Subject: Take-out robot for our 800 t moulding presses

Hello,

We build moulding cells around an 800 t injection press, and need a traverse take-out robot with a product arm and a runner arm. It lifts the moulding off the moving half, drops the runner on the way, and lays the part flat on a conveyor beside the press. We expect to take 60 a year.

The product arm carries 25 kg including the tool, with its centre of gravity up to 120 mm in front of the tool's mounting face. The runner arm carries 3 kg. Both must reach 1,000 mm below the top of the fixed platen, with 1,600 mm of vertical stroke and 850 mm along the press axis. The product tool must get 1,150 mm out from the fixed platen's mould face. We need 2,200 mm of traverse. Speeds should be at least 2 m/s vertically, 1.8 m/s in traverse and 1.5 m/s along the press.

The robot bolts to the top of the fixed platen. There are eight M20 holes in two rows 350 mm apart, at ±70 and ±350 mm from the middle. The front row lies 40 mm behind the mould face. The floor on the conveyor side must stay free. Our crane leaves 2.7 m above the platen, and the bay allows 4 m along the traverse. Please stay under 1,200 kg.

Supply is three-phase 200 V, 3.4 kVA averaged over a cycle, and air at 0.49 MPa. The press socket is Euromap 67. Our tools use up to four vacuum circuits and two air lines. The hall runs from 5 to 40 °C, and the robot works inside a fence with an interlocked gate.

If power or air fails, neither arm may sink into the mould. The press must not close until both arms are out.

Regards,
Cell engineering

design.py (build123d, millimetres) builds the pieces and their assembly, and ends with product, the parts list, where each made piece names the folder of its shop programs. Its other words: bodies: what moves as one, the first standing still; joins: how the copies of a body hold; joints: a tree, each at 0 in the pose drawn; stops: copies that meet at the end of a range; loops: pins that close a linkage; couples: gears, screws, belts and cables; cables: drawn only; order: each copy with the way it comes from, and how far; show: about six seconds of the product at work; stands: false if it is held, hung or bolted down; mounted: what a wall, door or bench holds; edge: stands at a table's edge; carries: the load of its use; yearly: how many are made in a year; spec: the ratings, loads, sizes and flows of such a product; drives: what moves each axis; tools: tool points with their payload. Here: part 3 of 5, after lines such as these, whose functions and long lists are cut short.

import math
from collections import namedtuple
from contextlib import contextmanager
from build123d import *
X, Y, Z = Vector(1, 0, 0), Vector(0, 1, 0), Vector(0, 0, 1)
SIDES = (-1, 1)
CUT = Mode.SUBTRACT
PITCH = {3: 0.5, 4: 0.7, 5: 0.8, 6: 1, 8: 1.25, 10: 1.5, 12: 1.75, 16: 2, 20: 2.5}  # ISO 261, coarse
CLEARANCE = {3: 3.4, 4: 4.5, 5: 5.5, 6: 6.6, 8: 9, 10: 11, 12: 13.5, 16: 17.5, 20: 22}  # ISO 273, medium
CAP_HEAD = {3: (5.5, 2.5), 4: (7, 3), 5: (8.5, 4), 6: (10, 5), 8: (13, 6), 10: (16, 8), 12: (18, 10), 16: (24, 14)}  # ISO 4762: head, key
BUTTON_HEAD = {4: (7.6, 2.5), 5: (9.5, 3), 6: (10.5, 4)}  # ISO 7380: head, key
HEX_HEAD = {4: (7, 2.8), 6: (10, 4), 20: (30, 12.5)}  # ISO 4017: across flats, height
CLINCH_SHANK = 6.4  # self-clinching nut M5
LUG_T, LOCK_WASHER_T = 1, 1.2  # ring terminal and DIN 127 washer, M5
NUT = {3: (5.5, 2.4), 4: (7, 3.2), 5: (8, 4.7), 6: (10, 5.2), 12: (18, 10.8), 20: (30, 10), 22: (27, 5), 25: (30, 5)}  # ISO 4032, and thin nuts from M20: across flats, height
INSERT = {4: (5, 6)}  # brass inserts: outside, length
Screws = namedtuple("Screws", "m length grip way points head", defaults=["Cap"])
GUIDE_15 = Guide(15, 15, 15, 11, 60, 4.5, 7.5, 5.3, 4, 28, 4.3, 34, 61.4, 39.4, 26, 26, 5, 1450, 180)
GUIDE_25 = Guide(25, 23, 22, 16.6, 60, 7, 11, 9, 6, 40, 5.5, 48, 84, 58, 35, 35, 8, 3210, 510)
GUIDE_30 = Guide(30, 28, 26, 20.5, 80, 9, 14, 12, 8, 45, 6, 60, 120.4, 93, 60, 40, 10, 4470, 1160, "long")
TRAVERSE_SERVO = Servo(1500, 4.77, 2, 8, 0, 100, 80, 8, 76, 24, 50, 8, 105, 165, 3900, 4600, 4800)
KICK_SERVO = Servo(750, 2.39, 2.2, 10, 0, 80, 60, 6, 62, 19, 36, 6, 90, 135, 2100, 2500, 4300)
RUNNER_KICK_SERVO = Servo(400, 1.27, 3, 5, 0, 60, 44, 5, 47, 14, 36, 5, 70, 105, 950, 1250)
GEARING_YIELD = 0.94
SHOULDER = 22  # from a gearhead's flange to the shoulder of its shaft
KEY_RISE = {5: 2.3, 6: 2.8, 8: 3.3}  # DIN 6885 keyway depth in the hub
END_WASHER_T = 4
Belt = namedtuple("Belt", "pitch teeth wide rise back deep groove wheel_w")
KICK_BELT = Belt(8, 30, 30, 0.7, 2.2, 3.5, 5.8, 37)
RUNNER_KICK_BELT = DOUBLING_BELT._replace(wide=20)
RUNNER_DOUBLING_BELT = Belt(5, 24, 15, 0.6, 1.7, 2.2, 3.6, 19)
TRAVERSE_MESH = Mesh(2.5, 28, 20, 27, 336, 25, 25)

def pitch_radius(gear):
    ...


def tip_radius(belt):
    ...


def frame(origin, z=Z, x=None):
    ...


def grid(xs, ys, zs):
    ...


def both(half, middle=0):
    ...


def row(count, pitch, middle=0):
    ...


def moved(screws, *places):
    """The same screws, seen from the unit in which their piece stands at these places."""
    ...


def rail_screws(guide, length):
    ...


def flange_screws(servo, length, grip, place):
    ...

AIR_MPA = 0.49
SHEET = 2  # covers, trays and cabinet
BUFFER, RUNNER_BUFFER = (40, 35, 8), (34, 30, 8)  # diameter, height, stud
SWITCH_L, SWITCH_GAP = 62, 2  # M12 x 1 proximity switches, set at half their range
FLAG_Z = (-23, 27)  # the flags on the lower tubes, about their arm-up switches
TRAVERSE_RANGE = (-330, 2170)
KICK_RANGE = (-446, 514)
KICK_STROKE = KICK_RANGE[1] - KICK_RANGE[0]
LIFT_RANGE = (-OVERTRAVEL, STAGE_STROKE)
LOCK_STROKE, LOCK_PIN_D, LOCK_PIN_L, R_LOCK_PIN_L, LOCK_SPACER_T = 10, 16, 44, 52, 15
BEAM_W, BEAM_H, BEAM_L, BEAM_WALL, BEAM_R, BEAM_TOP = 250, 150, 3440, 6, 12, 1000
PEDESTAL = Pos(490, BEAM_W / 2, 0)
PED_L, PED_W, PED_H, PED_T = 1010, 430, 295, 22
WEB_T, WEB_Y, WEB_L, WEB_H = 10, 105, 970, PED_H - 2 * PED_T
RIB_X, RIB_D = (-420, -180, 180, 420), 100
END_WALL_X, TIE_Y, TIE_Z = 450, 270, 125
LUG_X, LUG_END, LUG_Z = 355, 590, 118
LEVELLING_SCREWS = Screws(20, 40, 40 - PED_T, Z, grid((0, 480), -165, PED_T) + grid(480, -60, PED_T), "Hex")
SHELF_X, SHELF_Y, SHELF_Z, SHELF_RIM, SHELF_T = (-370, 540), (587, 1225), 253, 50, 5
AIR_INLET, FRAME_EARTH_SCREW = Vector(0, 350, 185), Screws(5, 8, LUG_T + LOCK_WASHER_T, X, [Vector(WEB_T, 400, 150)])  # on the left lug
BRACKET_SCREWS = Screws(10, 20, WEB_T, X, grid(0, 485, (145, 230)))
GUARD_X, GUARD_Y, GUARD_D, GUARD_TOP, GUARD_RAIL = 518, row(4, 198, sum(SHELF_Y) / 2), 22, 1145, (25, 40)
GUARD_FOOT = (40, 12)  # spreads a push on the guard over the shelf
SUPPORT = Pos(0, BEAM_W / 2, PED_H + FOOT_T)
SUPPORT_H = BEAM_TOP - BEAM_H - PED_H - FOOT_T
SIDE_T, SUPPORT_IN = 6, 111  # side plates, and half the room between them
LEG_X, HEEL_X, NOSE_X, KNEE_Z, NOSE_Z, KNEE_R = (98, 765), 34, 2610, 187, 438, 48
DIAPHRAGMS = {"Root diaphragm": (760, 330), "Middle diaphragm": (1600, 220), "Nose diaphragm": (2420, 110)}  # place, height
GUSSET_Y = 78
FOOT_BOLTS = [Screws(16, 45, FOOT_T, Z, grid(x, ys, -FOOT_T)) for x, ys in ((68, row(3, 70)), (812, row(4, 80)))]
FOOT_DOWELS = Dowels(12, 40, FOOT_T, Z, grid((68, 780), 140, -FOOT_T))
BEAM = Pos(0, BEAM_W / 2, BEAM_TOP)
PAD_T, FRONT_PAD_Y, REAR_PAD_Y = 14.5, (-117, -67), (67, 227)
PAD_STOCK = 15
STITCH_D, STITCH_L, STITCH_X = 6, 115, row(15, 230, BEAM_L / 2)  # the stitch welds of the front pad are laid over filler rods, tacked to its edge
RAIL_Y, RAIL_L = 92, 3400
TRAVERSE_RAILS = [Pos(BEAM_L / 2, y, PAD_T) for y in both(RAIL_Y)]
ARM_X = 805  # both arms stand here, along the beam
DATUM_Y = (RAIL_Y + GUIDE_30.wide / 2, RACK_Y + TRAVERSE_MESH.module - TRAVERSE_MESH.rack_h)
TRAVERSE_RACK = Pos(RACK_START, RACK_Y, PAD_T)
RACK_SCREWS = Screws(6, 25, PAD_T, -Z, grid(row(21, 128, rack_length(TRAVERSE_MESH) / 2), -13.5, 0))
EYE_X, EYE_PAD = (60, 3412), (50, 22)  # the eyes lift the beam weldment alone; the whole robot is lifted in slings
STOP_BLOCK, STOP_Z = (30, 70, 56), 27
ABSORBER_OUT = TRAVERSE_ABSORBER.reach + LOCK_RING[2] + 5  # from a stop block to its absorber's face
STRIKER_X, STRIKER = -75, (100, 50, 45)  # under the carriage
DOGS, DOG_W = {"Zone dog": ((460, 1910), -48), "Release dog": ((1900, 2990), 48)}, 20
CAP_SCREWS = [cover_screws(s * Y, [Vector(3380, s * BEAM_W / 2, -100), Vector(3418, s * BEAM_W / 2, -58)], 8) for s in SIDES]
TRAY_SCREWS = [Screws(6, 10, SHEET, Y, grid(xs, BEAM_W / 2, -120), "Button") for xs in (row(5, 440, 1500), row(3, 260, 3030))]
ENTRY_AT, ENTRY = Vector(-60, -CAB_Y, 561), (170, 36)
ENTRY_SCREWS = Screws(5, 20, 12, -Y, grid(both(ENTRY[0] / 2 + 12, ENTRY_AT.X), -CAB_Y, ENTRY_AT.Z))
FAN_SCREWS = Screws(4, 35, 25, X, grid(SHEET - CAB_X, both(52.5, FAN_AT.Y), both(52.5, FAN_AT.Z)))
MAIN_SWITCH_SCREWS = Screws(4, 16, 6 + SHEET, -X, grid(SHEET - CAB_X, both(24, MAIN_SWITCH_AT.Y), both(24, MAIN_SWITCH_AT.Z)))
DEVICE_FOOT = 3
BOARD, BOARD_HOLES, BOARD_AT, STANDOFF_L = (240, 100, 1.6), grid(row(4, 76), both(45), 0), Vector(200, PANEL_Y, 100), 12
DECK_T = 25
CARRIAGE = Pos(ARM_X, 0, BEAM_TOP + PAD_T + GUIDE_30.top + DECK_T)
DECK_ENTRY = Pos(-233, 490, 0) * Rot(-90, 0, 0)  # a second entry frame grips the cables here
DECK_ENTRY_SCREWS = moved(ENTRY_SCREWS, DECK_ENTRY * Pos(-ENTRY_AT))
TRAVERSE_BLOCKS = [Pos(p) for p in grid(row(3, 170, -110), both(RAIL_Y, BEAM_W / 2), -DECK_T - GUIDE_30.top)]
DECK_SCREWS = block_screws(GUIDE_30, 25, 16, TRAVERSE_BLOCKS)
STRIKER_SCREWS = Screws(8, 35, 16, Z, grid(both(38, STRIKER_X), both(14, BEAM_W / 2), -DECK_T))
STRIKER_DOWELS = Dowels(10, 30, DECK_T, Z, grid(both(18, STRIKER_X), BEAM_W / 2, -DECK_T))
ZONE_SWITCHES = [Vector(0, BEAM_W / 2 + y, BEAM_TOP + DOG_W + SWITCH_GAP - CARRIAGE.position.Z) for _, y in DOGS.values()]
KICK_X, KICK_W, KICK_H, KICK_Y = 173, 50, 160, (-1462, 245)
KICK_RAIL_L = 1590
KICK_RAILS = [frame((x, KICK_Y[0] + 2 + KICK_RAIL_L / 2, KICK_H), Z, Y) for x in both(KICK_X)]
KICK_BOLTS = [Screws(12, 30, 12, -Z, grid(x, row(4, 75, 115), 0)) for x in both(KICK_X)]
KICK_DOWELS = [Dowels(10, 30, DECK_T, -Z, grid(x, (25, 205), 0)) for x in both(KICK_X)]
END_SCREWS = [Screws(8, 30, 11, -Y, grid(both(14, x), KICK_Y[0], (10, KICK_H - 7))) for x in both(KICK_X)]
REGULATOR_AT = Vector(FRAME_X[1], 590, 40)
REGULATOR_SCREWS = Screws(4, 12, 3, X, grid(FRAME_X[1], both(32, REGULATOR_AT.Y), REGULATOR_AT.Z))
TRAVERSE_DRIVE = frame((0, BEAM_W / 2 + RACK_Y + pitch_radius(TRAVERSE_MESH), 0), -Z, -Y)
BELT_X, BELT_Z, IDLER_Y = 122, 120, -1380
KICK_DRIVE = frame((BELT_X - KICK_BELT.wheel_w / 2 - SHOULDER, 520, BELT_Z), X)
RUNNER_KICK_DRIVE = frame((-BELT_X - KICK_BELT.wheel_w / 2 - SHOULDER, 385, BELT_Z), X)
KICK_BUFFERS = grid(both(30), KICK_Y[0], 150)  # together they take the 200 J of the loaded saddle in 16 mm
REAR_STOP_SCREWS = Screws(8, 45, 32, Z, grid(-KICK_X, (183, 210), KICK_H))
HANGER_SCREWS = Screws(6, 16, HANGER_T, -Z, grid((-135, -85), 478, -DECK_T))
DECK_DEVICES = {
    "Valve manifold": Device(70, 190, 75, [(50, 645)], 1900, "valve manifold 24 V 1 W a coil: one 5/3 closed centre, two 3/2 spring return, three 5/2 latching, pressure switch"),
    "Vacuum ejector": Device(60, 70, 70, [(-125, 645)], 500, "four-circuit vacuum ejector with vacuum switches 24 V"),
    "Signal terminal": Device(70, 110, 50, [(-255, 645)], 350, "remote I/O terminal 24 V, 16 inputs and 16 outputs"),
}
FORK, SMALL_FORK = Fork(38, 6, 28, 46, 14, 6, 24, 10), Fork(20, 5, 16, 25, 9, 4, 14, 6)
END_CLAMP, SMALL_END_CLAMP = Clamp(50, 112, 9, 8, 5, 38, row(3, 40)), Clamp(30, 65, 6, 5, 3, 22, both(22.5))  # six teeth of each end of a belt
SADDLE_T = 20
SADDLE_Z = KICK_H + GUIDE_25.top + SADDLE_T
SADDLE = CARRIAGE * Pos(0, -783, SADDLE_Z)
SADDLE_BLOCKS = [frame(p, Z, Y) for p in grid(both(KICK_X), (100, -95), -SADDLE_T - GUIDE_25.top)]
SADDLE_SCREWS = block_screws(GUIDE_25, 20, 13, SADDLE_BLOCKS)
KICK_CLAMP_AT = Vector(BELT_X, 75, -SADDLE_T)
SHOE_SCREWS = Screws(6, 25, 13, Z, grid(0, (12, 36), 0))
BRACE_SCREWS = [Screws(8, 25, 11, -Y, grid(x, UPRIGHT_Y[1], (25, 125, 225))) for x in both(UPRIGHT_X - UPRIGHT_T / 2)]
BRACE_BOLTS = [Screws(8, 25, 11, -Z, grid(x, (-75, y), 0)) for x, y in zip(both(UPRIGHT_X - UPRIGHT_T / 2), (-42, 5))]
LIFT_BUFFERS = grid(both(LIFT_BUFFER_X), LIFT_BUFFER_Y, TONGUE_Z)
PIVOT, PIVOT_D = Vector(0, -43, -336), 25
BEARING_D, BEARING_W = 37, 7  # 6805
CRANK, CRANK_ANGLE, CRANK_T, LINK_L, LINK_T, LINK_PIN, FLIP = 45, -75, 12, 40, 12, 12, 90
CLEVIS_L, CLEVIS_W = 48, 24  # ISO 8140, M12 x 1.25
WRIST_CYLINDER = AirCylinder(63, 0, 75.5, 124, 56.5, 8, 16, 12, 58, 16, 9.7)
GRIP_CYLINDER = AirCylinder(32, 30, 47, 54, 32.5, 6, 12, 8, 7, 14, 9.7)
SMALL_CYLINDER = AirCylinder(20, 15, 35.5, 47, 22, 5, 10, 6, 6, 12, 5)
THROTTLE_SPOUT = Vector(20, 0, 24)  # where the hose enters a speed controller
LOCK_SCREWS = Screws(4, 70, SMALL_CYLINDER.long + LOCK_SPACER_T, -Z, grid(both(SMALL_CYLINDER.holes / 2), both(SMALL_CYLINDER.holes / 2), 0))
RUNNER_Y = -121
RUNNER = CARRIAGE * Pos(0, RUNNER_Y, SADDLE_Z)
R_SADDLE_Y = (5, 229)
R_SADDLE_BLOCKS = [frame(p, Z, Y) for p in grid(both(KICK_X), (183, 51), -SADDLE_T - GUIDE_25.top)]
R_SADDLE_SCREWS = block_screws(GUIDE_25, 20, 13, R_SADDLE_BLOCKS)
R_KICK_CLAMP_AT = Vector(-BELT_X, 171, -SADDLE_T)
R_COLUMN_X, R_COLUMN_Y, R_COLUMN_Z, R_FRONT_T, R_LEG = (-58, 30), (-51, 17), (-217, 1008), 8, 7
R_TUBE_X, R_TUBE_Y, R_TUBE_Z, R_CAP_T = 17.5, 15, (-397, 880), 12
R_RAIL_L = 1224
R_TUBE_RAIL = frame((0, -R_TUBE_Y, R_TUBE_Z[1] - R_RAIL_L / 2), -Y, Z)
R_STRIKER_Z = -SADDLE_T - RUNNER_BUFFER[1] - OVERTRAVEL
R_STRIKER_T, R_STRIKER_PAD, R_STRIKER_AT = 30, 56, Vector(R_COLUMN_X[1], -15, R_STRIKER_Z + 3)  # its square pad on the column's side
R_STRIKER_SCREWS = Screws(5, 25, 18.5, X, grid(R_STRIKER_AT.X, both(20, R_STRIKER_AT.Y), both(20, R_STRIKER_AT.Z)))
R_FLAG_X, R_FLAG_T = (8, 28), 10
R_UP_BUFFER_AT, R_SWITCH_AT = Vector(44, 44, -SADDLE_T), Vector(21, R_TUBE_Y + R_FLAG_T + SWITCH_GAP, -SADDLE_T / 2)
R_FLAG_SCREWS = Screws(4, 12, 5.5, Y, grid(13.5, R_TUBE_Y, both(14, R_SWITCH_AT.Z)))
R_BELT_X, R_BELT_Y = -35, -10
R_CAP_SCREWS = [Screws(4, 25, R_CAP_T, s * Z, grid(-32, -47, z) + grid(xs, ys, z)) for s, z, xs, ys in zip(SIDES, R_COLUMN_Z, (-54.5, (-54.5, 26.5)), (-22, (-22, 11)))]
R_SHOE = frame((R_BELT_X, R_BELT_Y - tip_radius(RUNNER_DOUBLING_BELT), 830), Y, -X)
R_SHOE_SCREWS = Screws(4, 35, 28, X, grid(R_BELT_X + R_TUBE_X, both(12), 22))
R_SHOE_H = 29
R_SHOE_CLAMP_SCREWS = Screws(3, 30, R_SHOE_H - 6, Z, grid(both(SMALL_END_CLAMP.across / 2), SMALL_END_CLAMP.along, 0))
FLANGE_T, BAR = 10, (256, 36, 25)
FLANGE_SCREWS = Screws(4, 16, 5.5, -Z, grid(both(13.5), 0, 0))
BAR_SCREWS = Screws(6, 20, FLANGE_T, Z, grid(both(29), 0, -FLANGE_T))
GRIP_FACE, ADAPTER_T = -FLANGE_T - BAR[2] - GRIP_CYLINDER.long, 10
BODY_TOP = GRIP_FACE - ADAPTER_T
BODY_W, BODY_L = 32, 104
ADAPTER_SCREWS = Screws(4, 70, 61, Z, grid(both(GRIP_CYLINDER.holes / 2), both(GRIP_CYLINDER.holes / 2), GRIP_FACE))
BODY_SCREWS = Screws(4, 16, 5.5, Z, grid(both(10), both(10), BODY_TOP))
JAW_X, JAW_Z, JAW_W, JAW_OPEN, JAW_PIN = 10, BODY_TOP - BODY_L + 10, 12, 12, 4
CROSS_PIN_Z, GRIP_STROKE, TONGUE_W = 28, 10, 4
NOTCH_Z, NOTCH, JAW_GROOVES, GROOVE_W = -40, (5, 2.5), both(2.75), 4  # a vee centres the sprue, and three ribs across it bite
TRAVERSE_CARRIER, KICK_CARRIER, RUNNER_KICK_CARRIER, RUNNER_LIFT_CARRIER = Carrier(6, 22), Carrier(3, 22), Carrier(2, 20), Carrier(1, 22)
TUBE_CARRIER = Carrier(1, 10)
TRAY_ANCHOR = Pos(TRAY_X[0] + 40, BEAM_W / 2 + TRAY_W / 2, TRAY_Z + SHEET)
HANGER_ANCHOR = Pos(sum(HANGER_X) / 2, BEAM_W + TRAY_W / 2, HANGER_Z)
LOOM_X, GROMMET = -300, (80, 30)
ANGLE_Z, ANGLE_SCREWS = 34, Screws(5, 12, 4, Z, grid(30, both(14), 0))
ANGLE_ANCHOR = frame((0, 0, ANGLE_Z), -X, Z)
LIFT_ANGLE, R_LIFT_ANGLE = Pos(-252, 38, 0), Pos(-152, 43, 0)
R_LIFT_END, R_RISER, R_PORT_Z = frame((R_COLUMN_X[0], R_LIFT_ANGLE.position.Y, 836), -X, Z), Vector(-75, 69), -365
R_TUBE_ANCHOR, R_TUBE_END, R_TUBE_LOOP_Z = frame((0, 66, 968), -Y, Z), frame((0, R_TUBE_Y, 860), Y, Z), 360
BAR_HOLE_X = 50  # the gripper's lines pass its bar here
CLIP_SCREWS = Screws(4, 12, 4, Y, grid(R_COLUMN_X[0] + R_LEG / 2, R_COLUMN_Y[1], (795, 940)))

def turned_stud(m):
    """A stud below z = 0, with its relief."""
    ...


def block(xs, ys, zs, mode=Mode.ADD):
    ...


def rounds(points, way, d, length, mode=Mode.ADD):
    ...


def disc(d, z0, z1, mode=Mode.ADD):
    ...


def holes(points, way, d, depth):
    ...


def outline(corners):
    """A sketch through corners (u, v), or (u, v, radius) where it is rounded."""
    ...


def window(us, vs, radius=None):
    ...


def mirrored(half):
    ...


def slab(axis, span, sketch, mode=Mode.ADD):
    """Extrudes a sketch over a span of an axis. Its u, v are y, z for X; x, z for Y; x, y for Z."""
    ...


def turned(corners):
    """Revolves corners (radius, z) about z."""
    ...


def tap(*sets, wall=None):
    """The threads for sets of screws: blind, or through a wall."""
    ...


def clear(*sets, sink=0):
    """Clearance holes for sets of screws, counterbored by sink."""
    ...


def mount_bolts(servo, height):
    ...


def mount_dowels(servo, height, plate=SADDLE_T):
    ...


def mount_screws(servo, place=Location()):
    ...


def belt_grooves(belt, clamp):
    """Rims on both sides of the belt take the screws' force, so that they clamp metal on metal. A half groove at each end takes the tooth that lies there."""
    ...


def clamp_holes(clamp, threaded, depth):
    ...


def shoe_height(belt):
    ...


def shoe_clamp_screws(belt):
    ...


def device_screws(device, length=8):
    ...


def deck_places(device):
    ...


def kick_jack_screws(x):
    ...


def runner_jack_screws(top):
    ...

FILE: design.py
def make_runner_foot():
    with BuildPart() as foot:
        slab(Z, (R_COLUMN_Z[0] - R_CAP_T, R_COLUMN_Z[0]), window((R_COLUMN_X[0] - 3, -R_TUBE_X - 3), (R_COLUMN_Y[0] - 3, 5), 3))
        clear(R_CAP_SCREWS[0], runner_jack_screws(False))
    return foot.part


def clip_screws():
    """Those of the two carriers that end on the clip."""
    return [moved(anchor_screws(RUNNER_LIFT_CARRIER), R_LIFT_END), moved(anchor_screws(TUBE_CARRIER), R_TUBE_ANCHOR)]


def make_carrier_clip():
    """Holds the end brackets of the runner's lift carrier and tube carrier. The lines rise from one to the other through its eyes."""
    wall, back, (_, face, z) = (R_COLUMN_X[0], R_COLUMN_X[0] + R_LEG), R_COLUMN_Y[1], R_TUBE_ANCHOR.position
    low, high = (screw.Z for screw in CLIP_SCREWS.points)
    with BuildPart() as clip:
        block(wall, (back, R_RISER.Y + 7), (R_LIFT_END.position.Z - 14, z + 14))
        block(wall, (back, back + CLIP_SCREWS.grip), (low - 8, high))
        block((wall[0], anchor_half(TUBE_CARRIER)), (face, face + R_LEG), both(14, z))
        for zs in ((high - 70, high - 60), both(14, high)):
            block((R_RISER.X - 7, wall[0]), both(7, R_RISER.Y), zs)
        block((wall[0] - 8, wall[0]), (back + 14, R_RISER.Y), both(14, high))
        holes([R_RISER + Z * low], Z, 9, z - low)
        clear(CLIP_SCREWS, sink=R_RISER.Y)
        for screws in clip_screws():
            holes(screws.points, -screws.way, INSERT[screws.m][0], R_LEG)
    return clip.part


def make_runner_striker():
    """Its toe meets the buffer under the saddle."""
    x, y, z = R_STRIKER_AT
    (front, back), (low, high), toe = both(R_STRIKER_PAD / 2, y), both(R_STRIKER_PAD / 2, z), R_UP_BUFFER_AT.Y + RUNNER_BUFFER[0] / 2
    with BuildPart() as striker:
        slab(X, (x, x + R_STRIKER_T), outline([(front, low), (toe, low), (toe, R_STRIKER_Z), (back, R_STRIKER_Z, 7), (back, high), (front, high)]))
        clear(R_STRIKER_SCREWS, sink=R_STRIKER_T)
    return striker.part


def make_runner_flag():
    """On the runner tube's back, for the arm-up switch; it is stepped over the column's leg."""
    zs = [R_SWITCH_AT.Z + z for z in FLAG_Z]
    with BuildPart() as flag:
        block(R_FLAG_X, (R_TUBE_Y, R_TUBE_Y + R_FLAG_T), zs)
        block((R_COLUMN_X[1] - R_LEG - 2, R_FLAG_X[1]), (R_TUBE_Y, R_COLUMN_Y[1] + 2), zs, CUT)
        clear(R_FLAG_SCREWS, sink=R_FLAG_T)
    return flag.part


def make_runner_tube():
    with BuildPart() as tube:
        slab(Z, R_TUBE_Z, window(both(R_TUBE_X), both(R_TUBE_Y), 2))
        slab(Z, R_TUBE_Z, window(both(R_TUBE_X - 8), (R_LEG - R_TUBE_Y, R_TUBE_Y - 4), 2), CUT)
        tap(moved(rail_screws(GUIDE_15, R_RAIL_L), R_TUBE_RAIL), wall=R_LEG)
        tap(moved(R_SHOE_SCREWS, R_SHOE), wall=10)
        tap(moved(FLANGE_SCREWS, Pos(0, 0, R_TUBE_Z[0])), R_FLAG_SCREWS, moved(anchor_screws(TUBE_CARRIER), R_TUBE_END))
        holes(grid(0, 0, R_PORT_Z), X, 11, R_TUBE_X)  # the gripper's lines leave at the side, clear of the pedestal
    return tube.part


def make_runner_shoe():
    """On the side of the runner tube; its grooves take the front run of the doubling belt."""
    with BuildPart() as shoe:
        block((R_BELT_X + R_TUBE_X, SMALL_END_CLAMP.wide / 2), both(SMALL_END_CLAMP.long / 2), (0, R_SHOE_H))
        belt_grooves(RUNNER_DOUBLING_BELT, SMALL_END_CLAMP)
        clear(R_SHOE_CLAMP_SCREWS, R_SHOE_SCREWS, sink=10)
    return shoe.part


def make_belt_pad(clamp, threaded=True):
    """Bears on the back of a doubling belt."""
    with BuildPart() as pad:
        slab(Z, (0, clamp.pad), window(both(clamp.wide / 2), both(clamp.long / 2), 2))
        clamp_holes(clamp, threaded, clamp.pad)
    return pad.part


def make_gripper_flange():
    with BuildPart() as flange:
        block(both(38), both(R_TUBE_Y), (-FLANGE_T, 0))
        clear(FLANGE_SCREWS, BAR_SCREWS, sink=FLANGE_T)
    return flange.part


def make_gripper_bar():
    with BuildPart() as bar:
        block(both(BAR[0] / 2), both(BAR[1] / 2), (-FLANGE_T - BAR[2], -FLANGE_T))
        tap(BAR_SCREWS)
        clear(ADAPTER_SCREWS, sink=BAR[2])
        holes(grid(BAR_HOLE_X, 0, -FLANGE_T), -Z, 11, BAR[2])
        holes(grid((-110, -75, 75, 110), 0, -FLANGE_T), -Z, CLEARANCE[6], BAR[2])  # for further grippers
    return bar.part


def make_gripper_adapter():
    with BuildPart() as adapter:
        slab(Z, (BODY_TOP, GRIP_FACE), window(both(GRIP_CYLINDER.side / 2), both(GRIP_CYLINDER.side / 2), 4.5))
        disc(GRIP_CYLINDER.rod + 1, BODY_TOP, GRIP_FACE, CUT)
        clear(BODY_SCREWS, sink=ADAPTER_T)
        tap(ADAPTER_SCREWS, wall=ADAPTER_T)
    return adapter.part


def make_gripper_body():
    with BuildPart() as body:
        block(both(BODY_W / 2), both(BODY_W / 2), (BODY_TOP - BODY_L, BODY_TOP))
        slab(X, both(BODY_W / 2), window(both(JAW_W / 2 + 0.1), (JAW_Z - 20, JAW_Z + 44), 4.5), CUT)
        disc(GRIP_CYLINDER.rod + 0.1, JAW_Z + 36, BODY_TOP, CUT)
        holes(grid(both(JAW_X), -BODY_W / 2, JAW_Z), Y, JAW_PIN - 0.02, BODY_W)
        holes([(0, BODY_W / 2, JAW_Z + CROSS_PIN_Z)], -Y, JAW_PIN + 0.5, BODY_W / 2)  # the cross pin is driven in through this
        tap(BODY_SCREWS)
    return body.part


def push_rod_length():
    return GRIP_FACE - GRIP_CYLINDER.shoulder - JAW_Z - CROSS_PIN_Z


def make_push_rod():
    with BuildPart() as rod:
        pin, r = push_rod_length(), GRIP_CYLINDER.rod / 2
        turned([*turned_stud(GRIP_CYLINDER.rod_m), (r, 0), (r, pin + 5), (0, pin + 5)])
        for side in SIDES:
            block(both(r), (side * TONGUE_W / 2, side * 2 * r), (pin - 22, pin + 5), CUT)
        holes([(0, -TONGUE_W / 2, pin)], Y, JAW_PIN - 0.02, TONGUE_W)
    return rod.part


def jaw_slot():
    """The cross pin's places in a shut jaw, about the jaw's pivot: shut, and open."""
    return Vector(-JAW_X, CROSS_PIN_Z - GRIP_STROKE), Vector(-JAW_X, CROSS_PIN_Z).rotate(Axis.Z, -JAW_OPEN)


def make_jaw():
    shut, wide = jaw_slot()
    along = (wide - shut).normalized()
    with BuildSketch() as slot:
        SlotCenterPoint((shut + wide) / 2, wide + along * 0.3, JAW_PIN + 0.1)
    with BuildPart() as jaw:
        finger = [(-5, 4, 6.5), (-5, -22, 6.5), (-JAW_X, -30), (-JAW_X, -50), (-2, -50), (5.5, -8, 6)]
        slab(Y, both(JAW_W / 2), outline([*finger, (5.5, 20, 6), (0.5, 37, 4), (-8, 33.5, 4), (-17.5, 15, 4)]))
        block((-20, 10), (-JAW_W / 2, TONGUE_W / 2 + 0.1), (5, 40), CUT)
        slab(Y, both(JAW_W / 2), slot.sketch, CUT)
        slab(Y, both(JAW_W / 2), outline([(-JAW_X, NOTCH_Z - NOTCH[0]), (NOTCH[1] - JAW_X, NOTCH_Z, 2.5), (-JAW_X, NOTCH_Z + NOTCH[0])]), CUT)
        for y in JAW_GROOVES:
            block((-JAW_X, NOTCH[1] + 1 - JAW_X), both(GROOVE_W / 2, y), (-50, -20), CUT)
        holes([(0, -JAW_W / 2, 0)], Y, JAW_PIN + 0.03, JAW_W)
    return jaw.part


# ==== Bought parts


def make_screw(head, m, length):
    across, key = (CAP_HEAD if head == "Cap" else BUTTON_HEAD)[m]
    high, tip = (m if head == "Cap" else 0.55 * m), min(0.12 * m, 0.6)
    crown = [(across / 2, 0.9 * high), (0.45 * across, high)] if head == "Cap" else [(across / 2, 0.15 * high), (0.45 * across, 0.4 * high), (0.24 * across, high)]
    with BuildPart() as screw:
        turned([(0, -length), (m / 2 - tip, -length), (m / 2, tip - length), (m / 2, 0), (across / 2, 0), *crown, (0, high)])
        with BuildSketch(Plane.XY.offset(high)):
            RegularPolygon(key / 2, 6, major_radius=False)
        extrude(amount=-0.55 * high, mode=CUT)
    return screw.part


def hexagon(across, z0, z1):
    with BuildSketch() as sketch:
        RegularPolygon(across / 2, 6, major_radius=False)
    slab(Z, (z0, z1), sketch.sketch)


def make_hex_screw(m, length):
    with BuildPart() as screw:
        hexagon(HEX_HEAD[m][0], 0, HEX_HEAD[m][1])
        disc(m, -length, 0)
    return screw.part


def make_nut(m, high=None, flats=None):
    with BuildPart() as nut:
        hexagon(flats or NUT[m][0], 0, high or NUT[m][1])
        disc(m, 0, NUT[m][1], CUT)
    return nut.part


def make_insert(m):
    with BuildPart() as insert:
        disc(INSERT[m][0], -INSERT[m][1], 0)
        disc(m, -INSERT[m][1], 0, CUT)
    return insert.part


def make_absorber(size):
    """The face of its cap is z = 0."""
    with BuildPart() as absorber:
        disc(size.cap, size.stroke - size.reach, 0)
        disc(0.3 * size.m, -size.reach, size.stroke - size.reach)
        disc(size.m, -size.reach - size.body, -size.reach)
    return absorber.part


def make_clinch_nut():
    with BuildPart() as nut:
        turned([(2.5, -0.9), (CLINCH_SHANK / 2, -0.9), (CLINCH_SHANK / 2, 0), (4.35, 0), (4.35, 2), (2.5, 2)])
    return nut.part


def make_standoff():
    with BuildPart() as standoff:
        hexagon(5.5, 0, STANDOFF_L)
        disc(3, -6, 0)
        disc(3, STANDOFF_L - 7, STANDOFF_L, CUT)
    return standoff.part


def make_dowel(d, length):
    with BuildPart() as pin:
        disc(d, 0, length)
        chamfer(pin.edges().filter_by(GeomType.CIRCLE), d / 12)
    return pin.part


def make_eye_bolt(m):
    with BuildPart() as bolt:
        disc(m, -1.65 * m, 0)
        turned([(0, 0), (1.25 * m, 0), (1.25 * m, 0.4 * m), (0.3 * m, 0.85 * m), (0, 0.85 * m)])
        with Locations(frame((0, 0, 2.3 * m), X)):
            Torus(1.75 * m, m / 2)
    return bolt.part


def make_buffer(size):
    d, high, m = size
    with BuildPart() as buffer:
        turned([(0, -1.5 * m), (m / 2, -1.5 * m), (m / 2, 0), (d / 2, 0), (d / 2, high, d / 8), (0, high)])
    return buffer.part


def rail_section(guide, play=0):
    w, n, h = guide.wide / 2 + play, guide.waist / 2 + play, guide.high
    return outline(mirrored([(w, -play), (w, 0.45 * h), (n, 0.58 * h), (n, 0.68 * h), (w, 0.8 * h), (w, 0.95 * h + play), (w - 0.05 * h, h + play)]))


def make_rail(guide, length):
    with BuildPart() as rail:
        slab(X, both(length / 2), rail_section(guide))
        with Locations([p + Z * guide.high for p in rail_screws(guide, length).points]):
            CounterBoreHole(guide.hole / 2, guide.head / 2, guide.sink, guide.high)
    return rail.part


def make_guide_block(guide):
    with BuildPart() as carriage:
        slab(X, both(guide.steel / 2), window(both(guide.block_w / 2), (guide.gap, guide.top), 0.8))
        block(both(guide.block_l / 2), both(guide.block_w / 2 - 0.8), (guide.gap, guide.top - 1.5))  # end caps with wipers
        slab(X, both(guide.block_l / 2), rail_section(guide, 0.05), CUT)
        holes(grid(both(guide.along / 2), both(guide.across / 2), guide.top), -Z, guide.m, guide.deep)
        for side in SIDES:
            holes(grid(both(guide.steel / 4), side * guide.block_w / 2, 0.6 * guide.top), -side * Y, guide.m + 1, 1)  # plugs of the grease ways
    return carriage.part


def servo_corners(servo, z):
    return grid(both(servo.holes / 2), both(servo.holes / 2), z)


def make_gearhead(servo):
    """Its flange is z = 0 and its shaft points to +z."""
    with BuildPart() as case:
        for zs in ((-20, 0), (-servo.head_l, 24 - servo.head_l)):
            slab(Z, zs, window(both(servo.frame / 2), both(servo.frame / 2), 5))
        disc(servo.frame - 4, -servo.head_l, 0)
        disc(servo.pilot - 0.04, 0, 8)
        chamfer(case.edges().group_by(Axis.Z)[-1], 0.8)
        disc(servo.shaft + 6.1, -20, 8, CUT)
        disc(0.7 * servo.frame, 27 - servo.head_l, -20, CUT)
        disc(servo.shaft + 12.1, -servo.head_l, 27 - servo.head_l, CUT)
        holes(servo_corners(servo, 0), -Z, servo.m, 17)
        holes(servo_corners(servo, -servo.head_l), Z, servo.m, 17)
    return case.part


def make_gearhead_output(servo):
    with BuildPart() as shaft:
        end = SHOULDER + servo.shaft_l
        disc(0.7 * servo.frame - 0.2, 35 - servo.head_l, -20.05)  # planet carrier
        disc(servo.shaft + 6, -21, SHOULDER)
        disc(servo.shaft - 0.02, SHOULDER, end)
        chamfer(shaft.edges().group_by(Axis.Z)[-1], 0.8)
        block((0, servo.shaft / 2 + KEY_RISE[servo.key] - 0.3), both(servo.key / 2 - 0.01), (SHOULDER + 3, end - 3))
        disc(servo.m, end - 18, end, CUT)
    return shaft.part


def make_gearhead_input(servo):
    with BuildPart() as sun:
        disc(servo.shaft + 12, 3 - servo.head_l, 28 - servo.head_l)  # clamping hub
        disc(servo.shaft + 18, 27.05 - servo.head_l, 34.9 - servo.head_l)
        disc(servo.shaft, -servo.head_l, 26 - servo.head_l, CUT)
        block((0, servo.shaft / 2 + KEY_RISE[servo.key]), both(servo.key / 2), (-servo.head_l, 26 - servo.head_l), CUT)
    return sun.part


def motor_plugs(servo):
    """The tops of the power plug and the encoder plug."""
    return [Vector(0, 0.68 * servo.frame, -share * servo.motor_l) for share in (0.45, 0.86)]


def make_motor(servo):
    """Stator case, with brake and encoder under its rear cap. Its flange is z = 0."""
    half, flat, cap = servo.frame / 2, 0.17 * servo.frame, 0.28 * servo.frame
    with BuildPart() as case:
        slab(Z, (-8, 0), window(both(half), both(half), 5))
        slab(Z, (cap - servo.motor_l, -8), outline(mirrored([(flat * 1.5, -half), (flat * 1.5, -half + 4), (flat * 1.6, -flat * 1.6), (half - 4, -flat * 1.5), (half, -flat * 1.5), (half, flat * 1.5), (half - 4, flat * 1.5), (flat * 1.6, flat * 1.6), (flat * 1.5, half - 4), (flat * 1.5, half)])))
        disc(0.86 * servo.frame, -servo.motor_l, -8)
        fillet(case.edges().group_by(Axis.Z)[0], 0.08 * servo.frame)
        disc(0.4 * servo.frame, -servo.motor_l, 1 - servo.motor_l, CUT)
        rounds(motor_plugs(servo), -Y, 0.28 * servo.frame, 0.3 * servo.frame)
        disc(servo.shaft + 0.1, 8 - servo.motor_l, 0, CUT)
        disc(half + 1, cap + 10 - servo.motor_l, -16, CUT)
        holes(servo_corners(servo, 0), -Z, CLEARANCE[servo.m], 8)
    return case.part


def make_rotor(servo):
    with BuildPart() as rotor:
        disc(servo.shaft, 9 - servo.motor_l, 25)
        disc(servo.frame / 2, 0.28 * servo.frame + 10.05 - servo.motor_l, -16.05)
        block((0, servo.shaft / 2 + KEY_RISE[servo.key] - 0.3), both(servo.key / 2), (4, 24))
    return rotor.part


def toothed_wheel(belt):
    r, half = tip_radius(belt), belt.wheel_w / 2
    groove = outline([(1, -belt.groove / 2), (1, belt.groove / 2), (-belt.deep, 0.3 * belt.groove), (-belt.deep, -0.3 * belt.groove)])
    with BuildSketch() as teeth:
        Circle(r)
        with PolarLocations(r, belt.teeth):
            add(groove, mode=CUT)
    slab(Z, both(half), teeth.sketch)
    for zs in ((-half, -belt.wide / 2 - 0.5), (belt.wide / 2 + 0.5, half)):
        disc(2 * r + 5, *zs)


def make_drive_pulley(belt, servo):
    with BuildPart() as pulley:
        toothed_wheel(belt)
        disc(servo.shaft, *both(belt.wheel_w / 2), CUT)
        block((0, servo.shaft / 2 + KEY_RISE[servo.key]), both(servo.key / 2), both(belt.wheel_w / 2), CUT)
    return pulley.part


def idler_core(fork, play, mode):
    disc(fork.axle + 5 + 2 * play, *both(fork.gap / 2 - 0.1), mode)
    for z in both(fork.gap / 3.5):
        disc(fork.axle + 10 + 2 * play, *both(fork.axle / 3 + play, z), mode)


def make_idler(belt, fork):
    with BuildPart() as wheel:
        toothed_wheel(belt)
        idler_core(fork, 0.03, CUT)
    return wheel.part


def make_idler_core(fork):
    """The inner rings of an idler's two ball bearings, on their spacer."""
    with BuildPart() as core:
        idler_core(fork, 0, Mode.ADD)
        disc(fork.axle + 0.05, *both(fork.gap / 2), CUT)
    return core.part


def make_belt(belt, centres):
    """Round two pulleys, at the origin and along x."""
    with BuildPart() as band:
        with BuildSketch():
            with Locations((centres / 2, 0)):
                SlotCenterToCenter(centres, 2 * (tip_radius(belt) + belt.back))
                SlotCenterToCenter(centres, 2 * tip_radius(belt), mode=CUT)
        extrude(amount=belt.wide / 2, both=True)
    return band.part


def make_cylinder(size):
    """Its front face is z = 0, the rod points to +z and the ports to +y."""
    half, corners = size.side / 2, grid(both(size.holes / 2), both(size.holes / 2), 0)
    with BuildPart() as body:
        for zs, inset in (((-size.cap, 0), 0), ((size.cap - size.long, -size.cap), 0.3), ((-size.long, size.cap - size.long), 0)):
            slab(Z, zs, window(both(half - inset), both(half - inset), 0.1 * size.side))
        for x in both(half - 1):
            block(both(1.5, x), both(2.6), (size.cap - size.long, -size.cap), CUT)  # grooves of the reed switches
        holes(corners, -Z, size.m - PITCH[size.m], size.long)
        if size is WRIST_CYLINDER:
            holes(corners, -Z, size.m, 18)
        holes(grid(0, half, (-size.cap / 2, size.cap / 2 - size.long)), -Y, size.port, 4.5)
        disc(size.rod + 0.1, size.cap - size.long, 0, CUT)
    return body.part


def make_piston_rod(size):
    """Its shoulder is z = 0."""
    with BuildPart() as rod:
        disc(size.rod, size.cap - size.long - size.shoulder, 0)
        if size is WRIST_CYLINDER:
            disc(size.rod_m, 0, 22)
        else:
            disc(size.rod_m, -12, 0, CUT)
    return rod.part


def make_clevis():
    with BuildPart() as clevis:
        slab(X, both(CLEVIS_W / 2), outline(mirrored([(12, -14, 8), (12, CLEVIS_L - 18)])))
        disc(20, CLEVIS_L - 18, CLEVIS_L)
        block(both(LINK_T / 2 + 0.1), both(12), (-14, 24), CUT)
        disc(12, 24, CLEVIS_L, CUT)
        holes([(-CLEVIS_W / 2, 0, 0)], X, LINK_PIN + 0.04, CLEVIS_W)  # H9
    return clevis.part


def make_throttle():
    """An elbow speed controller; its stud points to -z."""
    with BuildPart() as elbow:
        turned([(0, -4), (WRIST_CYLINDER.port / 2, -4), (WRIST_CYLINDER.port / 2, 0), (7, 0), (7, 31), (4, 31), (4, 40), (0, 40)])
        rounds([THROTTLE_SPOUT], -X, 11, THROTTLE_SPOUT.X)
    return elbow.part


def make_bearing_ring(outer):
    with BuildPart() as ring:
        if outer:
            disc(BEARING_D, 0, BEARING_W)
            disc(PIVOT_D + 3.9, 0, BEARING_W, CUT)
            for z in (0, BEARING_W - 0.3):
                disc(BEARING_D - 3, z, z + 0.3, CUT)
        else:
            disc(PIVOT_D + 3.8, 0, BEARING_W)
            disc(PIVOT_D, 0, BEARING_W, CUT)
    return ring.part


def make_proximity_switch():
    """Its sensing face is z = 0."""
    with BuildPart() as switch:
        disc(12, 0, SWITCH_L - 8)
        disc(9, SWITCH_L - 8, SWITCH_L)
    return switch.part


def make_device(device):
    """A cased unit on a foot with two lugs, with a row of terminals at each end of its front."""
    w, h = device.wide / 2, device.high / 2
    with BuildPart() as case:
        block(both(w), both(h + 14), (0, DEVICE_FOOT))
        slab(Z, (DEVICE_FOOT, device.deep - 8), window(both(w), both(h), 2))
        for y in both(h - 12):
            block(both(w - 2), both(8, y), (device.deep - 8, device.deep))
        with Locations(grid(0, row(int((device.high - 50) / 12), 12), device.deep - 8)):
            Box(device.wide - 10, 4, 3, mode=CUT)
        clear(device_screws(device))
    return case.part


def make_regulator():
    """Filter-regulator with knob and gauge; its back is x = 0."""
    with BuildPart() as unit:
        block((0, REGULATOR_SCREWS.grip), both(40), both(22))
        slab(Z, (-22, 18), window((3, 43), both(20), 5))
        rounds([(25, 0, 18)], Z, 18, 20)
        rounds([(25, 0, 38)], Z, 32, 22)
        rounds([(25, 0, -22)], -Z, 30, 32)
        rounds([(43, 0, 0)], X, 42, 16)
        holes([(59, 0, 0)], -X, 36, 2)
        clear(moved(REGULATOR_SCREWS, Pos(-REGULATOR_AT)))
    return unit.part


def make_fan():
    with BuildPart() as fan:
        slab(Z, (0, FAN_SCREWS.grip), window(both(60), both(60), 6))
        disc(114, 0, FAN_SCREWS.grip, CUT)
        disc(44, 2, FAN_SCREWS.grip)
        with Locations((0, 0, 13)):
            with PolarLocations(39, 7):
                Box(38, 26, 1.5, rotation=(40, 0, 0))
        holes(grid(both(52.5), both(52.5), 0), Z, CLEARANCE[4], FAN_SCREWS.grip)
    return fan.part


def make_stop_button():
    with BuildPart() as button:
        turned([(0, -45), (9, -45), (9, -12), (11, -12), (11, 0), (15, 0), (15, 12), (10, 12), (10, 20), (20, 20), (20, 32, 6), (0, 32)])
    return button.part


def make_main_switch(handle):
    """Its body stands behind the wall, on z = 0; plate and handle stand before it."""
    with BuildPart() as switch:
        corners = grid(both(24), both(24), MAIN_SWITCH_SCREWS.grip)
        if handle:
            slab(Z, (SHEET, MAIN_SWITCH_SCREWS.grip), window(both(32), both(32), 4))
            disc(50, MAIN_SWITCH_SCREWS.grip, 18)
            slab(Z, (18, 36), window(both(6), both(24), 4))
            block(both(3), both(3), (-15, SHEET))  # its square shaft turns the cams
            holes(corners, -Z, CLEARANCE[4], MAIN_SWITCH_SCREWS.grip)
        else:
            slab(Z, (-50, 0), window(both(29), both(29), 4))
            block(both(3.1), both(3.1), (-18, 0), CUT)
            holes(corners, -Z, 4, 18)
    return switch.part


def make_pendant_socket():
    with BuildPart() as socket:
        turned([(0, -14), (12.5, -14), (12.5, 0), (16, 0), (16, 3), (11.5, 3), (11.5, 20), (10, 20), (10, 5), (0, 5)])
    return socket.part


def make_gland():
    with BuildPart() as gland:
        turned([(0, -10), (12.5, -10), (12.5, 0), (14, 0), (14, 28, 5), (0, 28)])
        hexagon(30, 0, 6)
        disc(14, -10, 28, CUT)
    return gland.part


def make_air_coupling():
    with BuildPart() as plug:
        turned([(0, -30), (7, -30), (7, -14), (8, -14), (8, 0), (6, 0), (6, 18), (4.5, 20), (6, 22), (5, 30), (0, 30)])
        hexagon(22, 0, 8)
        disc(7, -30, 30, CUT)
    return plug.part


def make_socket(screws, at, flange, body, height):
    """A flanged multi-pole socket that faces the way of its screws."""
    side = screws.way.X
    with BuildPart() as socket:
        slab(X, (0, side * screws.grip), window(both(flange[0]), both(flange[1]), 3))
        slab(X, (-side * 16, side * height), window(both(body[0]), both(body[1]), 3))
        slab(X, (side * screws.grip, side * height), window(both(body[0] - 2), both(body[1] - 2), 1), CUT)
        clear(moved(screws, Pos(-at)))
    return socket.part


def make_entry_frame():
    with BuildPart() as part:
        ys = (-ENTRY_SCREWS.grip, 0)
        slab(Y, ys, window(both(ENTRY[0] / 2 + 22), both(ENTRY[1] / 2 + 10), 6))
        slab(Y, ys, window(both(ENTRY[0] / 2 - 4), both(8), 4), CUT)
        clear(moved(ENTRY_SCREWS, Pos(-ENTRY_AT)))
    return part.part


def make_earth_lug():
    with BuildPart() as lug:
        disc(10, 0, LUG_T)
        block((0, 18), both(3), (0, LUG_T))
        block((10, 18), both(3), (LUG_T, 5))
        disc(5.3, 0, LUG_T, CUT)
    return lug.part


def anchor_half(carrier):
    return carrier.lanes * carrier.high / 2 + 14


def anchor_screws(carrier, length=10):
    return Screws(4, length, 6, Z, grid(0, both(anchor_half(carrier) - 6), 0))


def make_carrier_end(carrier):
    """End bracket of a cable carrier that runs along x, on z = 0."""
    half = carrier.lanes * carrier.high / 2
    with BuildPart() as end:
        block(both(12), both(anchor_half(carrier)), (0, 6))
        block(both(12), both(half + 3.5), (0, carrier.high + 4))
        block(both(12), both(half + 0.5), (0, carrier.high + 1), CUT)
        clear(anchor_screws(carrier))
    return end.part

def make_grommet():
    with BuildPart() as ring:
        for xs, more, mode in (((-2, 0), 4, Mode.ADD), ((0, SHEET), 0, Mode.ADD), ((SHEET, SHEET + 2), 1.5, Mode.ADD), ((-2, SHEET + 2), -2, CUT)):
            slab(X, xs, window(both(GROMMET[0] / 2 + more), both(GROMMET[1] / 2 + more), 10 + more), mode)
    return ring.part


# ==== Where each copy goes, in the order of assembly

PLACES, BODIES, JOINS, ORDER, SCREW_SIZES = {}, {"base": []}, [], [], {}
JOINTS, COUPLES, DRIVES, STOPS = [], [], [], []
BENCHES = [ORDER]
HERE = Location()


def way_in(way, travel, then):
    return {"path": [way * travel, *then]} if then else {"from": way, "travel": travel}


@contextmanager
def group(name, way, travel=1500, then=()):
    """What is put inside is built on a bench of its own, and then goes in as one."""
    BENCHES.append([])
    yield
    steps = BENCHES.pop()
    BENCHES[-1] += [{"group": name, "steps": steps}, {"put": ["@" + name], **way_in(way, travel, then)}]


def join(how, copies, *others):
    JOINS.extend([a, b, how] for a in copies for more in others for b in more)


def with_the_last():
    """The parts of one bought unit go in together."""
    step = BENCHES[-1].pop()
    BENCHES[-1][-1]["put"] += step["put"]


class Link(namedtuple("Link", "body origin")):
    """A body, with the origin that its pieces are drawn about."""

    def put(self, piece, way, places=HERE, travel=700, then=()):
        names = []
        for place in [places] if isinstance(places, Location) else places:
            PLACES.setdefault(piece, []).append(self.origin * place)
            names.append(f"{piece}-{len(PLACES[piece])}")
        BODIES.setdefault(self.body, []).extend(names)
        how = {"in_place": way} if isinstance(way, str) else way_in(self.way(way), travel, [self.way(move) for move in then])
        BENCHES[-1].append({"put": list(names), **how})
        return names

    def screw(self, *sets, then=()):
        for s in sets:
            name = f"{s.head} screw M{s.m}x{s.length}"
            SCREW_SIZES[name] = (s.head, s.m, s.length)
            names = self.put(name, s.way, [frame(p + s.way * s.grip, s.way) for p in s.points], s.length + 15, then)
        return names

    def pin(self, host, *sets, then=()):
        """Dowels, pressed through the host."""
        for s in sets:
            join("press", self.put(f"Dowel {s.d}x{s.length}", s.way, [frame(p - s.way * s.length / 2, s.way) for p in s.points], s.grip + s.length / 2 + 2, then), host)

    def at(self, place):
        return Link(self.body, self.origin * place)

    def point(self, *spot):
        return (self.origin * Pos(*spot)).position

    def way(self, way):
        return self.point(way) - self.origin.position

    def carry(self, body, kind, axis, at=(0, 0, 0), joint=None, **more):
        """A new body, on a joint of this one."""
        JOINTS.append({"name": joint or body, "type": kind, "on": self.body, "moves": body, "at": self.point(Vector(at)), "axis": self.way(axis), **more})
        return Link(body, self.origin)


def couple(follows, drive, ratio, follower, driver, **more):
    COUPLES.append({"follows": follows, "drive": drive, "ratio": ratio, "between": follower + driver, **more})


def stop(joint, at, one, other):
    STOPS.append({"joint": joint, "at": at, "between": one + other})


def turn_per_mm(gear):
    return math.degrees(1 / pitch_radius(gear))


def fit_servo(link, axis, servo, gear, screws, turn=0):
    """Gearhead, motor and pinion or pulley of one axis, about the gearhead's flange. Gives the pinion or pulley."""
    name, belted = axis.capitalize(), isinstance(gear, Belt)
    output = link.carry(f"{axis} output", "hinge", Z, (0, 0, -10)).at(Rot(0, 0, turn))
    rotor = link.carry(f"{axis} rotor", "hinge", Z, (0, 0, -servo.head_l))
    back = Pos(0, 0, -servo.head_l)
    with group(f"{axis} servo", link.way(-Z), 400):
        link.put(f"{name} gearhead", -Z)
        shaft = output.put(f"{name} gearhead output", -Z)
        with_the_last()
        sun = rotor.put(f"{name} gearhead input", -Z)
        with_the_last()
        case = link.put(f"{name} motor", -Z, back)
        spindle = rotor.put(f"{name} motor rotor", -Z, back)
        with_the_last()
        link.screw(Screws(servo.m, 20, 8, -Z, servo_corners(servo, -servo.head_l)))
    link.screw(screws)
    wheel = output.put(f"{name} {'pulley' if belted else 'pinion'}", Z, Pos(0, 0, SHOULDER + (gear.wheel_w / 2 if belted else 0)), 200)
    end = Vector(0, 0, SHOULDER + servo.shaft_l + 1)
    output.put(f"End washer {servo.shaft}", Z, Pos(end), 15)
    output.screw(Screws(servo.m, 20, END_WASHER_T, Z, [end]))
    couple(f"{axis} rotor", f"{axis} output", servo.ratio, sun, shaft, unit=True)
    rated = round(servo.torque * servo.ratio * GEARING_YIELD * 1000 / pitch_radius(gear))
    speed = round(servo.rpm * 6 / servo.ratio / turn_per_mm(gear))
    DRIVES.append({"joint": axis, "by": case + spindle, "rated": rated, "peak": round(servo.limit * rated), "speed": speed, "brake": bool(servo.brake)})
    return wheel


def fit_drive(link, plate, axis, servo, gear, place, way, turn=0):
    """A servo on its mount, which slides into mesh and is dowelled and bolted from below."""
    with group(f"{axis} drive", way, 35, [Z * 1300]):
        link.put(f"{axis.capitalize()} mount", Z, place)
        wheel = fit_servo(link.at(place), axis, servo, gear, mount_screws(servo), turn)
    link.at(place).pin(plate, mount_dowels(servo, place.position.Z, DECK_T if link.body == "carriage" else SADDLE_T))
    link.at(place).screw(mount_bolts(servo, place.position.Z))
    return wheel


def fit_idler(link, joint, piece, fork, way):
    """An idler in its fork, about the axle."""
    small = "Small " * (fork is SMALL_FORK)
    with group(joint + " in its fork", way, 300):
        arms = link.put(f"{small}idler fork".capitalize(), Z)
        link.put(f"{piece} core", -Z, frame((0, 0, 0), X))
        wheel = link.carry(joint, "hinge", X).put(piece, -Z, frame((0, 0, 0), X))
        with_the_last()
        join("press", link.put(f"{small}idler axle".capitalize(), X, frame((-fork.gap / 2 - fork.arm, 0, 0), X)), arms)
    return wheel


def fit_jack_screws(link, screws):
    """They draw a fork, and so tension its belt; a nut locks each."""
    link.put(f"Nut M{screws.m}", Y if screws.way == Z else Z, [frame(p, -screws.way) for p in screws.points], 100)
    link.screw(screws)


def fit_rails(link, piece, guide, length, places):
    for place in places:
        link.at(place).put(piece, Z)
        link.at(place).screw(rail_screws(guide, length))


def fit_cylinder(link, joint, piece, out, stroke):
    """An air cylinder about its front face, with its rod so far out. Gives the rod's link, about its shoulder."""
    rod = link.carry(joint + " rod", "slide", Z, joint=joint, range=stroke).at(Pos(0, 0, out))
    parts = link.put(piece, -Z) + rod.put(piece + " rod", -Z)
    with_the_last()
    return rod, parts


def air_drive(joint, parts, size, speed, pulls, lever=1):
    force = round((AIR_MPA * math.pi * (size.bore**2 - pulls * size.rod**2) / 4 - size.spring) * lever)
    DRIVES.append({"joint": joint, "by": parts, "rated": force, "peak": force, "speed": speed})


def fit_lock(link, joint, pin):
    with group(joint, -link.way(Z), 60):
        rod, parts = fit_cylinder(link.at(Pos(0, 0, -LOCK_SPACER_T)), joint, "Lock cylinder", SMALL_CYLINDER.shoulder, (0, LOCK_STROKE))
        rod.put(pin, Z)
        link.put("Lock spacer", Z)
    link.screw(LOCK_SCREWS)
    air_drive(joint, parts, SMALL_CYLINDER, 100, pulls=True)


def fit_switch(link, way, *nuts):
    """nuts: the seat of each along the switch, and its side."""
    link.put("Proximity switch", way, travel=SWITCH_L + 10)
    for seat, side in nuts:
        link.put("Switch nut", side, frame(Z * seat, side), SWITCH_L)


def bolt_through(link, screws, wall=SHEET):
    """Through a thin wall, with a nut behind it."""
    link.screw(screws)
    link.put(f"Nut M{screws.m}", -screws.way, [frame(p - screws.way * wall, -screws.way) for p in screws.points], 100)


def fit_carrier_end(link, piece, carrier, wall=None):
    """Screwed to a tapped plate, or bolted through a thin wall."""
    link.put(piece, Z, travel=200 if wall else 15)
    if wall:
        bolt_through(link, anchor_screws(carrier, 10 + wall), wall)
    else:
        link.screw(anchor_screws(carrier))


def fit_earth(link, screws):
    for piece, height in (("Earth lug", 0), ("Lock washer", LUG_T)):
        link.put(piece, screws.way, [frame(p + screws.way * height, screws.way) for p in screws.points], 100)
    link.screw(screws)


def fit_pedestal():
    link = Link("base", PEDESTAL)
    foot = link.put("Pedestal foot", Z)
    web = link.put("Front web", Z, Pos(0, WEB_T / 2 - WEB_Y, PED_T))
    walls = link.put("End wall", Z, [Pos(x, 0, 0) for x in both(END_WALL_X + WEB_T / 2)])
    rear = link.put("Rear web", Z, Pos(0, WEB_Y - WEB_T / 2, PED_T))
    front_ribs, rear_ribs = (link.put("Pedestal rib", Z, [frame((x, s * (WEB_Y + RIB_D / 2), PED_T), Z, Y) for x in xs]) for s, xs in zip(SIDES, (RIB_X, RIB_X[1:3])))
    top = link.put("Pedestal top", Z, Pos(0, 0, PED_H))
    tie = link.put("Tie plate", Y, Pos(0, TIE_Y + WEB_T / 2, LUG_Z))
    lugs = link.put("Shelf lug", Y, [Pos(x, 0, 0) for x in both(LUG_X)])
    join("weld", foot + top, web, walls, rear, front_ribs, rear_ribs)  # MIG fillets, as on all weldments of plate
    join("weld", web, front_ribs, walls)
    join("weld", rear, rear_ribs, walls)
    join("weld", tie, walls, lugs)
    link.put("Air coupling", -X, frame(AIR_INLET - X * LUG_X, -X))
    fit_earth(link.at(Pos(-LUG_X, 0, 0)), FRAME_EARTH_SCREW)
    link.put("Levelling nut", Z, [Pos(p) for p in LEVELLING_SCREWS.points], 30, [(X - Y) * 300])
    link.screw(LEVELLING_SCREWS, then=[(X - Y) * 300])
    with group("shelf", Y):
        brackets = link.put("Shelf bracket", Z, [Pos(x, 0, 0) for x in both(LUG_X)])
        shelf = link.put("Shelf", Z, Pos(0, 0, SHELF_Z))
        bar = link.put("Guard foot", Z, Pos(0, 0, SHELF_Z + SHELF_T))
        posts = link.put("Guard post", Z, [Pos(GUARD_X, y, SHELF_Z + SHELF_T + GUARD_FOOT[1]) for y in GUARD_Y])
        join("weld", shelf, brackets, bar)
        join("weld", bar + link.put("Guard rail", Z, Pos(GUARD_X, sum(SHELF_Y) / 2, GUARD_TOP)), posts)
    link.screw(moved(BRACKET_SCREWS, *(Pos(x, 0, 0) for x in both(LUG_X))))
    return foot


def fit_beam():
    support, link = Link("base", SUPPORT), Link("base", BEAM)
    ends = [Pos(ARM_X + STRIKER_X + end + s * (STRIKER[0] / 2 + ABSORBER_OUT), 0, 0) * Rot(0, 0, 90 + 90 * s) for s, end in zip(SIDES, TRAVERSE_RANGE)]
    with group("beam weldment", Z):
        foot = support.put("Support foot", Z)
        rear = support.put("Support side", Z, Pos(0, SUPPORT_IN + SIDE_T / 2, 0))
        for piece, (x, height) in DIAPHRAGMS.items():
            join("weld", support.put(piece, -Y, frame((x, 0, SUPPORT_H - height), Z, Y)), rear)
        skin = support.put("Support belly", -Y) + support.put("Support back", -Y)
        front = support.put("Support side", -Y, Pos(0, -SUPPORT_IN - SIDE_T / 2, 0))
        gussets = support.put("Foot gusset", X, [Pos(LEG_X[1], y, 0) for y in both(GUSSET_Y)])
        tips = support.put("Support tip", X, [Pos(0, y, 0) for y in both(SUPPORT_IN + SIDE_T / 2)])
        beam = link.put("Beam", Z)
        for tip, side in zip(tips, (front, rear)):
            join("weld", [tip], side, beam)
        join("weld", rear + front, foot, skin, beam)
        join("weld", foot, skin, gussets)
        join("weld", skin[:1], gussets)
        join("weld", beam, link.put("Beam end", -X), link.put("Stop block", Z, ends), link.put("Eye pad", Z, [Pos(x, 0, 0) for x in EYE_X]), *(link.put(dog, Z) for dog in DOGS))
        pad, rear_pad = link.put("Front rail pad", Z), link.put("Rear rail pad", Z)
        join("weld", beam, pad, rear_pad)  # stitch welds
        join("weld", rear_pad, link.put("Datum strip", Z, [frame((BEAM_L / 2, y, PAD_STOCK), s * Y, -s * X) for s, y in zip(SIDES, DATUM_Y)]))
        y = FRONT_PAD_Y[0] - STITCH_D / 2
        z = math.sqrt((BEAM_R + STITCH_D / 2) ** 2 - (y + BEAM_W / 2 - BEAM_R) ** 2) - BEAM_R
        join("weld", link.put("Filler rod", Z, [frame((x, y, z), X) for x in STITCH_X]), pad)
    support.pin(foot, FOOT_DOWELS)
    for side, bolts in zip(SIDES, FOOT_BOLTS):
        support.screw(bolts, then=[X * side * 200])
    fit_rails(link, "Traverse rail", GUIDE_30, RAIL_L, TRAVERSE_RAILS)
    link.put("Traverse rack", Z, TRAVERSE_RACK)
    link.screw(moved(RACK_SCREWS, TRAVERSE_RACK))
    absorbers = []
    for end in map(link.at, ends):
        absorbers.append(end.put("Traverse absorber", X, frame((ABSORBER_OUT, 0, STOP_Z), X), 150))
        for side, x in zip(SIDES, (-STOP_BLOCK[0], 0)):
            end.put("Lock ring", side * X, frame((x, 0, STOP_Z), side * X), 95)
    link.put("Eye bolt", Z, [Pos(x, 0, EYE_PAD[1]) for x in EYE_X])
    with group("end cap", X):
        nose = link.put("Cap nose", Z)
        join("weld", nose, link.put("Cap cheek", -Y, Pos(0, -BEAM_W / 2 - SHEET, 0)), link.put("Cap cheek", Y, Pos(0, BEAM_W / 2, 0)))  # TIG, as on all covers
    link.screw(*CAP_SCREWS)
    for piece, screws in zip(("Inner tray", "Outer tray"), TRAY_SCREWS):
        with group(piece.lower(), Y, 250):
            link.put(piece, Z)
            if screws is TRAY_SCREWS[0]:
                fit_carrier_end(link.at(TRAY_ANCHOR), "Traverse carrier end", TRAVERSE_CARRIER, SHEET)
        link.screw(screws)
    return absorbers


def fit_carriage(absorbers):
    link = Link("base", CARRIAGE).carry("carriage", "slide", X, (STRIKER_X, BEAM_W / 2, -DECK_T), "traverse", range=TRAVERSE_RANGE)
    link.put("Traverse block", -X, TRAVERSE_BLOCKS, 1000)
    with group("kick frame", Z):
        deck = link.put("Carriage plate", Z)
        for piece, dowels, bolts in zip(("Left kick beam", "Right kick beam"), KICK_DOWELS, KICK_BOLTS):
            link.put(piece, Z)
            link.pin(deck, dowels)
            link.screw(bolts)
        fit_rails(link, "Kick rail", GUIDE_25, KICK_RAIL_L, KICK_RAILS)
        link.put("Entry frame", Z, DECK_ENTRY)
        link.screw(DECK_ENTRY_SCREWS)
        striker = link.put("Traverse striker", -Z)
        link.pin(deck, STRIKER_DOWELS)
        link.screw(STRIKER_SCREWS)
        for at in ZONE_SWITCHES:
            fit_switch(link.at(Pos(at)), Z, (-at.Z - DECK_T, -Z))
        pulleys = [fit_drive(link, deck, "kick", KICK_SERVO, KICK_BELT, KICK_DRIVE, Z), fit_drive(link, deck, "runner kick", RUNNER_KICK_SERVO, RUNNER_KICK_BELT, RUNNER_KICK_DRIVE, Z)]
        pinion = fit_servo(link.at(TRAVERSE_DRIVE), "traverse", TRAVERSE_SERVO, TRAVERSE_MESH, flange_screws(TRAVERSE_SERVO, 30, 16, HERE))
    link.screw(DECK_SCREWS)
    couple("traverse output", "traverse", turn_per_mm(TRAVERSE_MESH), pinion, ["Traverse rack-1"])
    for end, absorber in zip(TRAVERSE_RANGE, absorbers):
        stop("traverse", end, striker, absorber)
    with group("hanger", Y, 300):
        link.put("Carrier hanger", Z)
        fit_carrier_end(link.at(HANGER_ANCHOR), "Traverse carrier end", TRAVERSE_CARRIER)
    link.screw(HANGER_SCREWS)
    for piece, device in DECK_DEVICES.items():
        link.put(piece, Z, deck_places(device))
        link.screw(moved(device_screws(device, 12), *deck_places(device)))
    return link, pulleys


def fit_saddles(carriage, pulleys):
    runner = Link("carriage", RUNNER).carry("runner saddle", "slide", -Y, (0, 0, -SADDLE_T), "runner kick", range=(0, KICK_STROKE), after={"kick": KICK_RANGE[1]})
    product = Link("carriage", SADDLE).carry("product saddle", "slide", -Y, (0, 0, -SADDLE_T), "kick", range=KICK_RANGE)
    runner.put("Kick block", -Y, R_SADDLE_BLOCKS, 1700)
    product.put("Kick block", -Y, SADDLE_BLOCKS, 1000)
    carriage.put("End member", -Y)
    carriage.screw(*END_SCREWS)
    stop("kick", KICK_RANGE[1], ["Upright-1"], carriage.put("Buffer", Y, [frame(at, Y) for at in KICK_BUFFERS], 50)[:1])
    with group("rear stop", Z):
        carriage.put("Rear stop", Z)
        buffer = carriage.put("Buffer", -Y, frame((-KICK_X, RUNNER_Y + R_SADDLE_Y[1] + SHEET + BUFFER[1], SADDLE_Z - SADDLE_T / 2), -Y))
    carriage.screw(REAR_STOP_SCREWS)
    stop("runner kick", 0, ["Cover panel-1"], buffer)
    axes = (("kick", product, "Product saddle", SADDLE_SCREWS, KICK_BELT, KICK_CLAMP_AT), ("runner kick", runner, "Runner saddle", R_SADDLE_SCREWS, RUNNER_KICK_BELT, R_KICK_CLAMP_AT))
    for (axis, saddle, plate, screws, belt, clamp_at), pulley in zip(axes, pulleys):
        name, idler_at = axis.capitalize(), (clamp_at.X, IDLER_Y, BELT_Z)
        idler = fit_idler(carriage.at(frame(idler_at, -Y)), f"{axis} idler", "Idler 30" if saddle is product else "Narrow idler", FORK, Z)
        fit_jack_screws(carriage, kick_jack_screws(clamp_at.X))
        band = carriage.put(f"{name} belt", "threaded", frame(idler_at, X))
        with group(plate.lower(), Z):
            saddle.put(plate, Z)
            saddle.put(f"{name} shoe", -Z, Pos(clamp_at))
            saddle.screw(moved(SHOE_SCREWS, Pos(clamp_at)))
            (dress_product_saddle if saddle is product else dress_runner_saddle)(saddle)
        saddle.screw(screws)
        clamp = saddle.put("Belt plate", -Z, frame(clamp_at - Z * (shoe_height(belt) + belt.back), -Z), 5, [X * (-clamp_at.X / 2), -Y * 400 - Z * 250])
        saddle.screw(moved(shoe_clamp_screws(belt), Pos(clamp_at)))
        couple(f"{axis} output", axis, turn_per_mm(belt), pulley, clamp, belt=band[0])
        couple(f"{axis} idler", f"{axis} output", 1, idler, pulley, belt=band[0])
    fit_carrier_angle(product, "Lift", LIFT_ANGLE, KICK_CARRIER)
    fit_carrier_angle(runner, "Runner lift", R_LIFT_ANGLE, RUNNER_LIFT_CARRIER)
    return product, runner


def fit_carrier_angle(saddle, name, angle, carrier):
    saddle.at(angle).put(f"{name} carrier angle", Z)
    saddle.at(angle).screw(ANGLE_SCREWS)
    fit_carrier_end(saddle.at(angle * ANGLE_ANCHOR), "Carrier end" if carrier is KICK_CARRIER else "Runner lift carrier end", carrier)


def dress_product_saddle(saddle):
    for piece, bolts in zip(("Left brace", "Right brace"), BRACE_BOLTS):
        saddle.put(piece, Z)
        saddle.screw(bolts)
    saddle.put("Upright", Z)
    saddle.screw(*BRACE_SCREWS)
    stop("lift", LIFT_RANGE[0], ["Lift striker-1"], saddle.put("Buffer", -Z, [frame(at, -Z) for at in LIFT_BUFFERS])[:1])
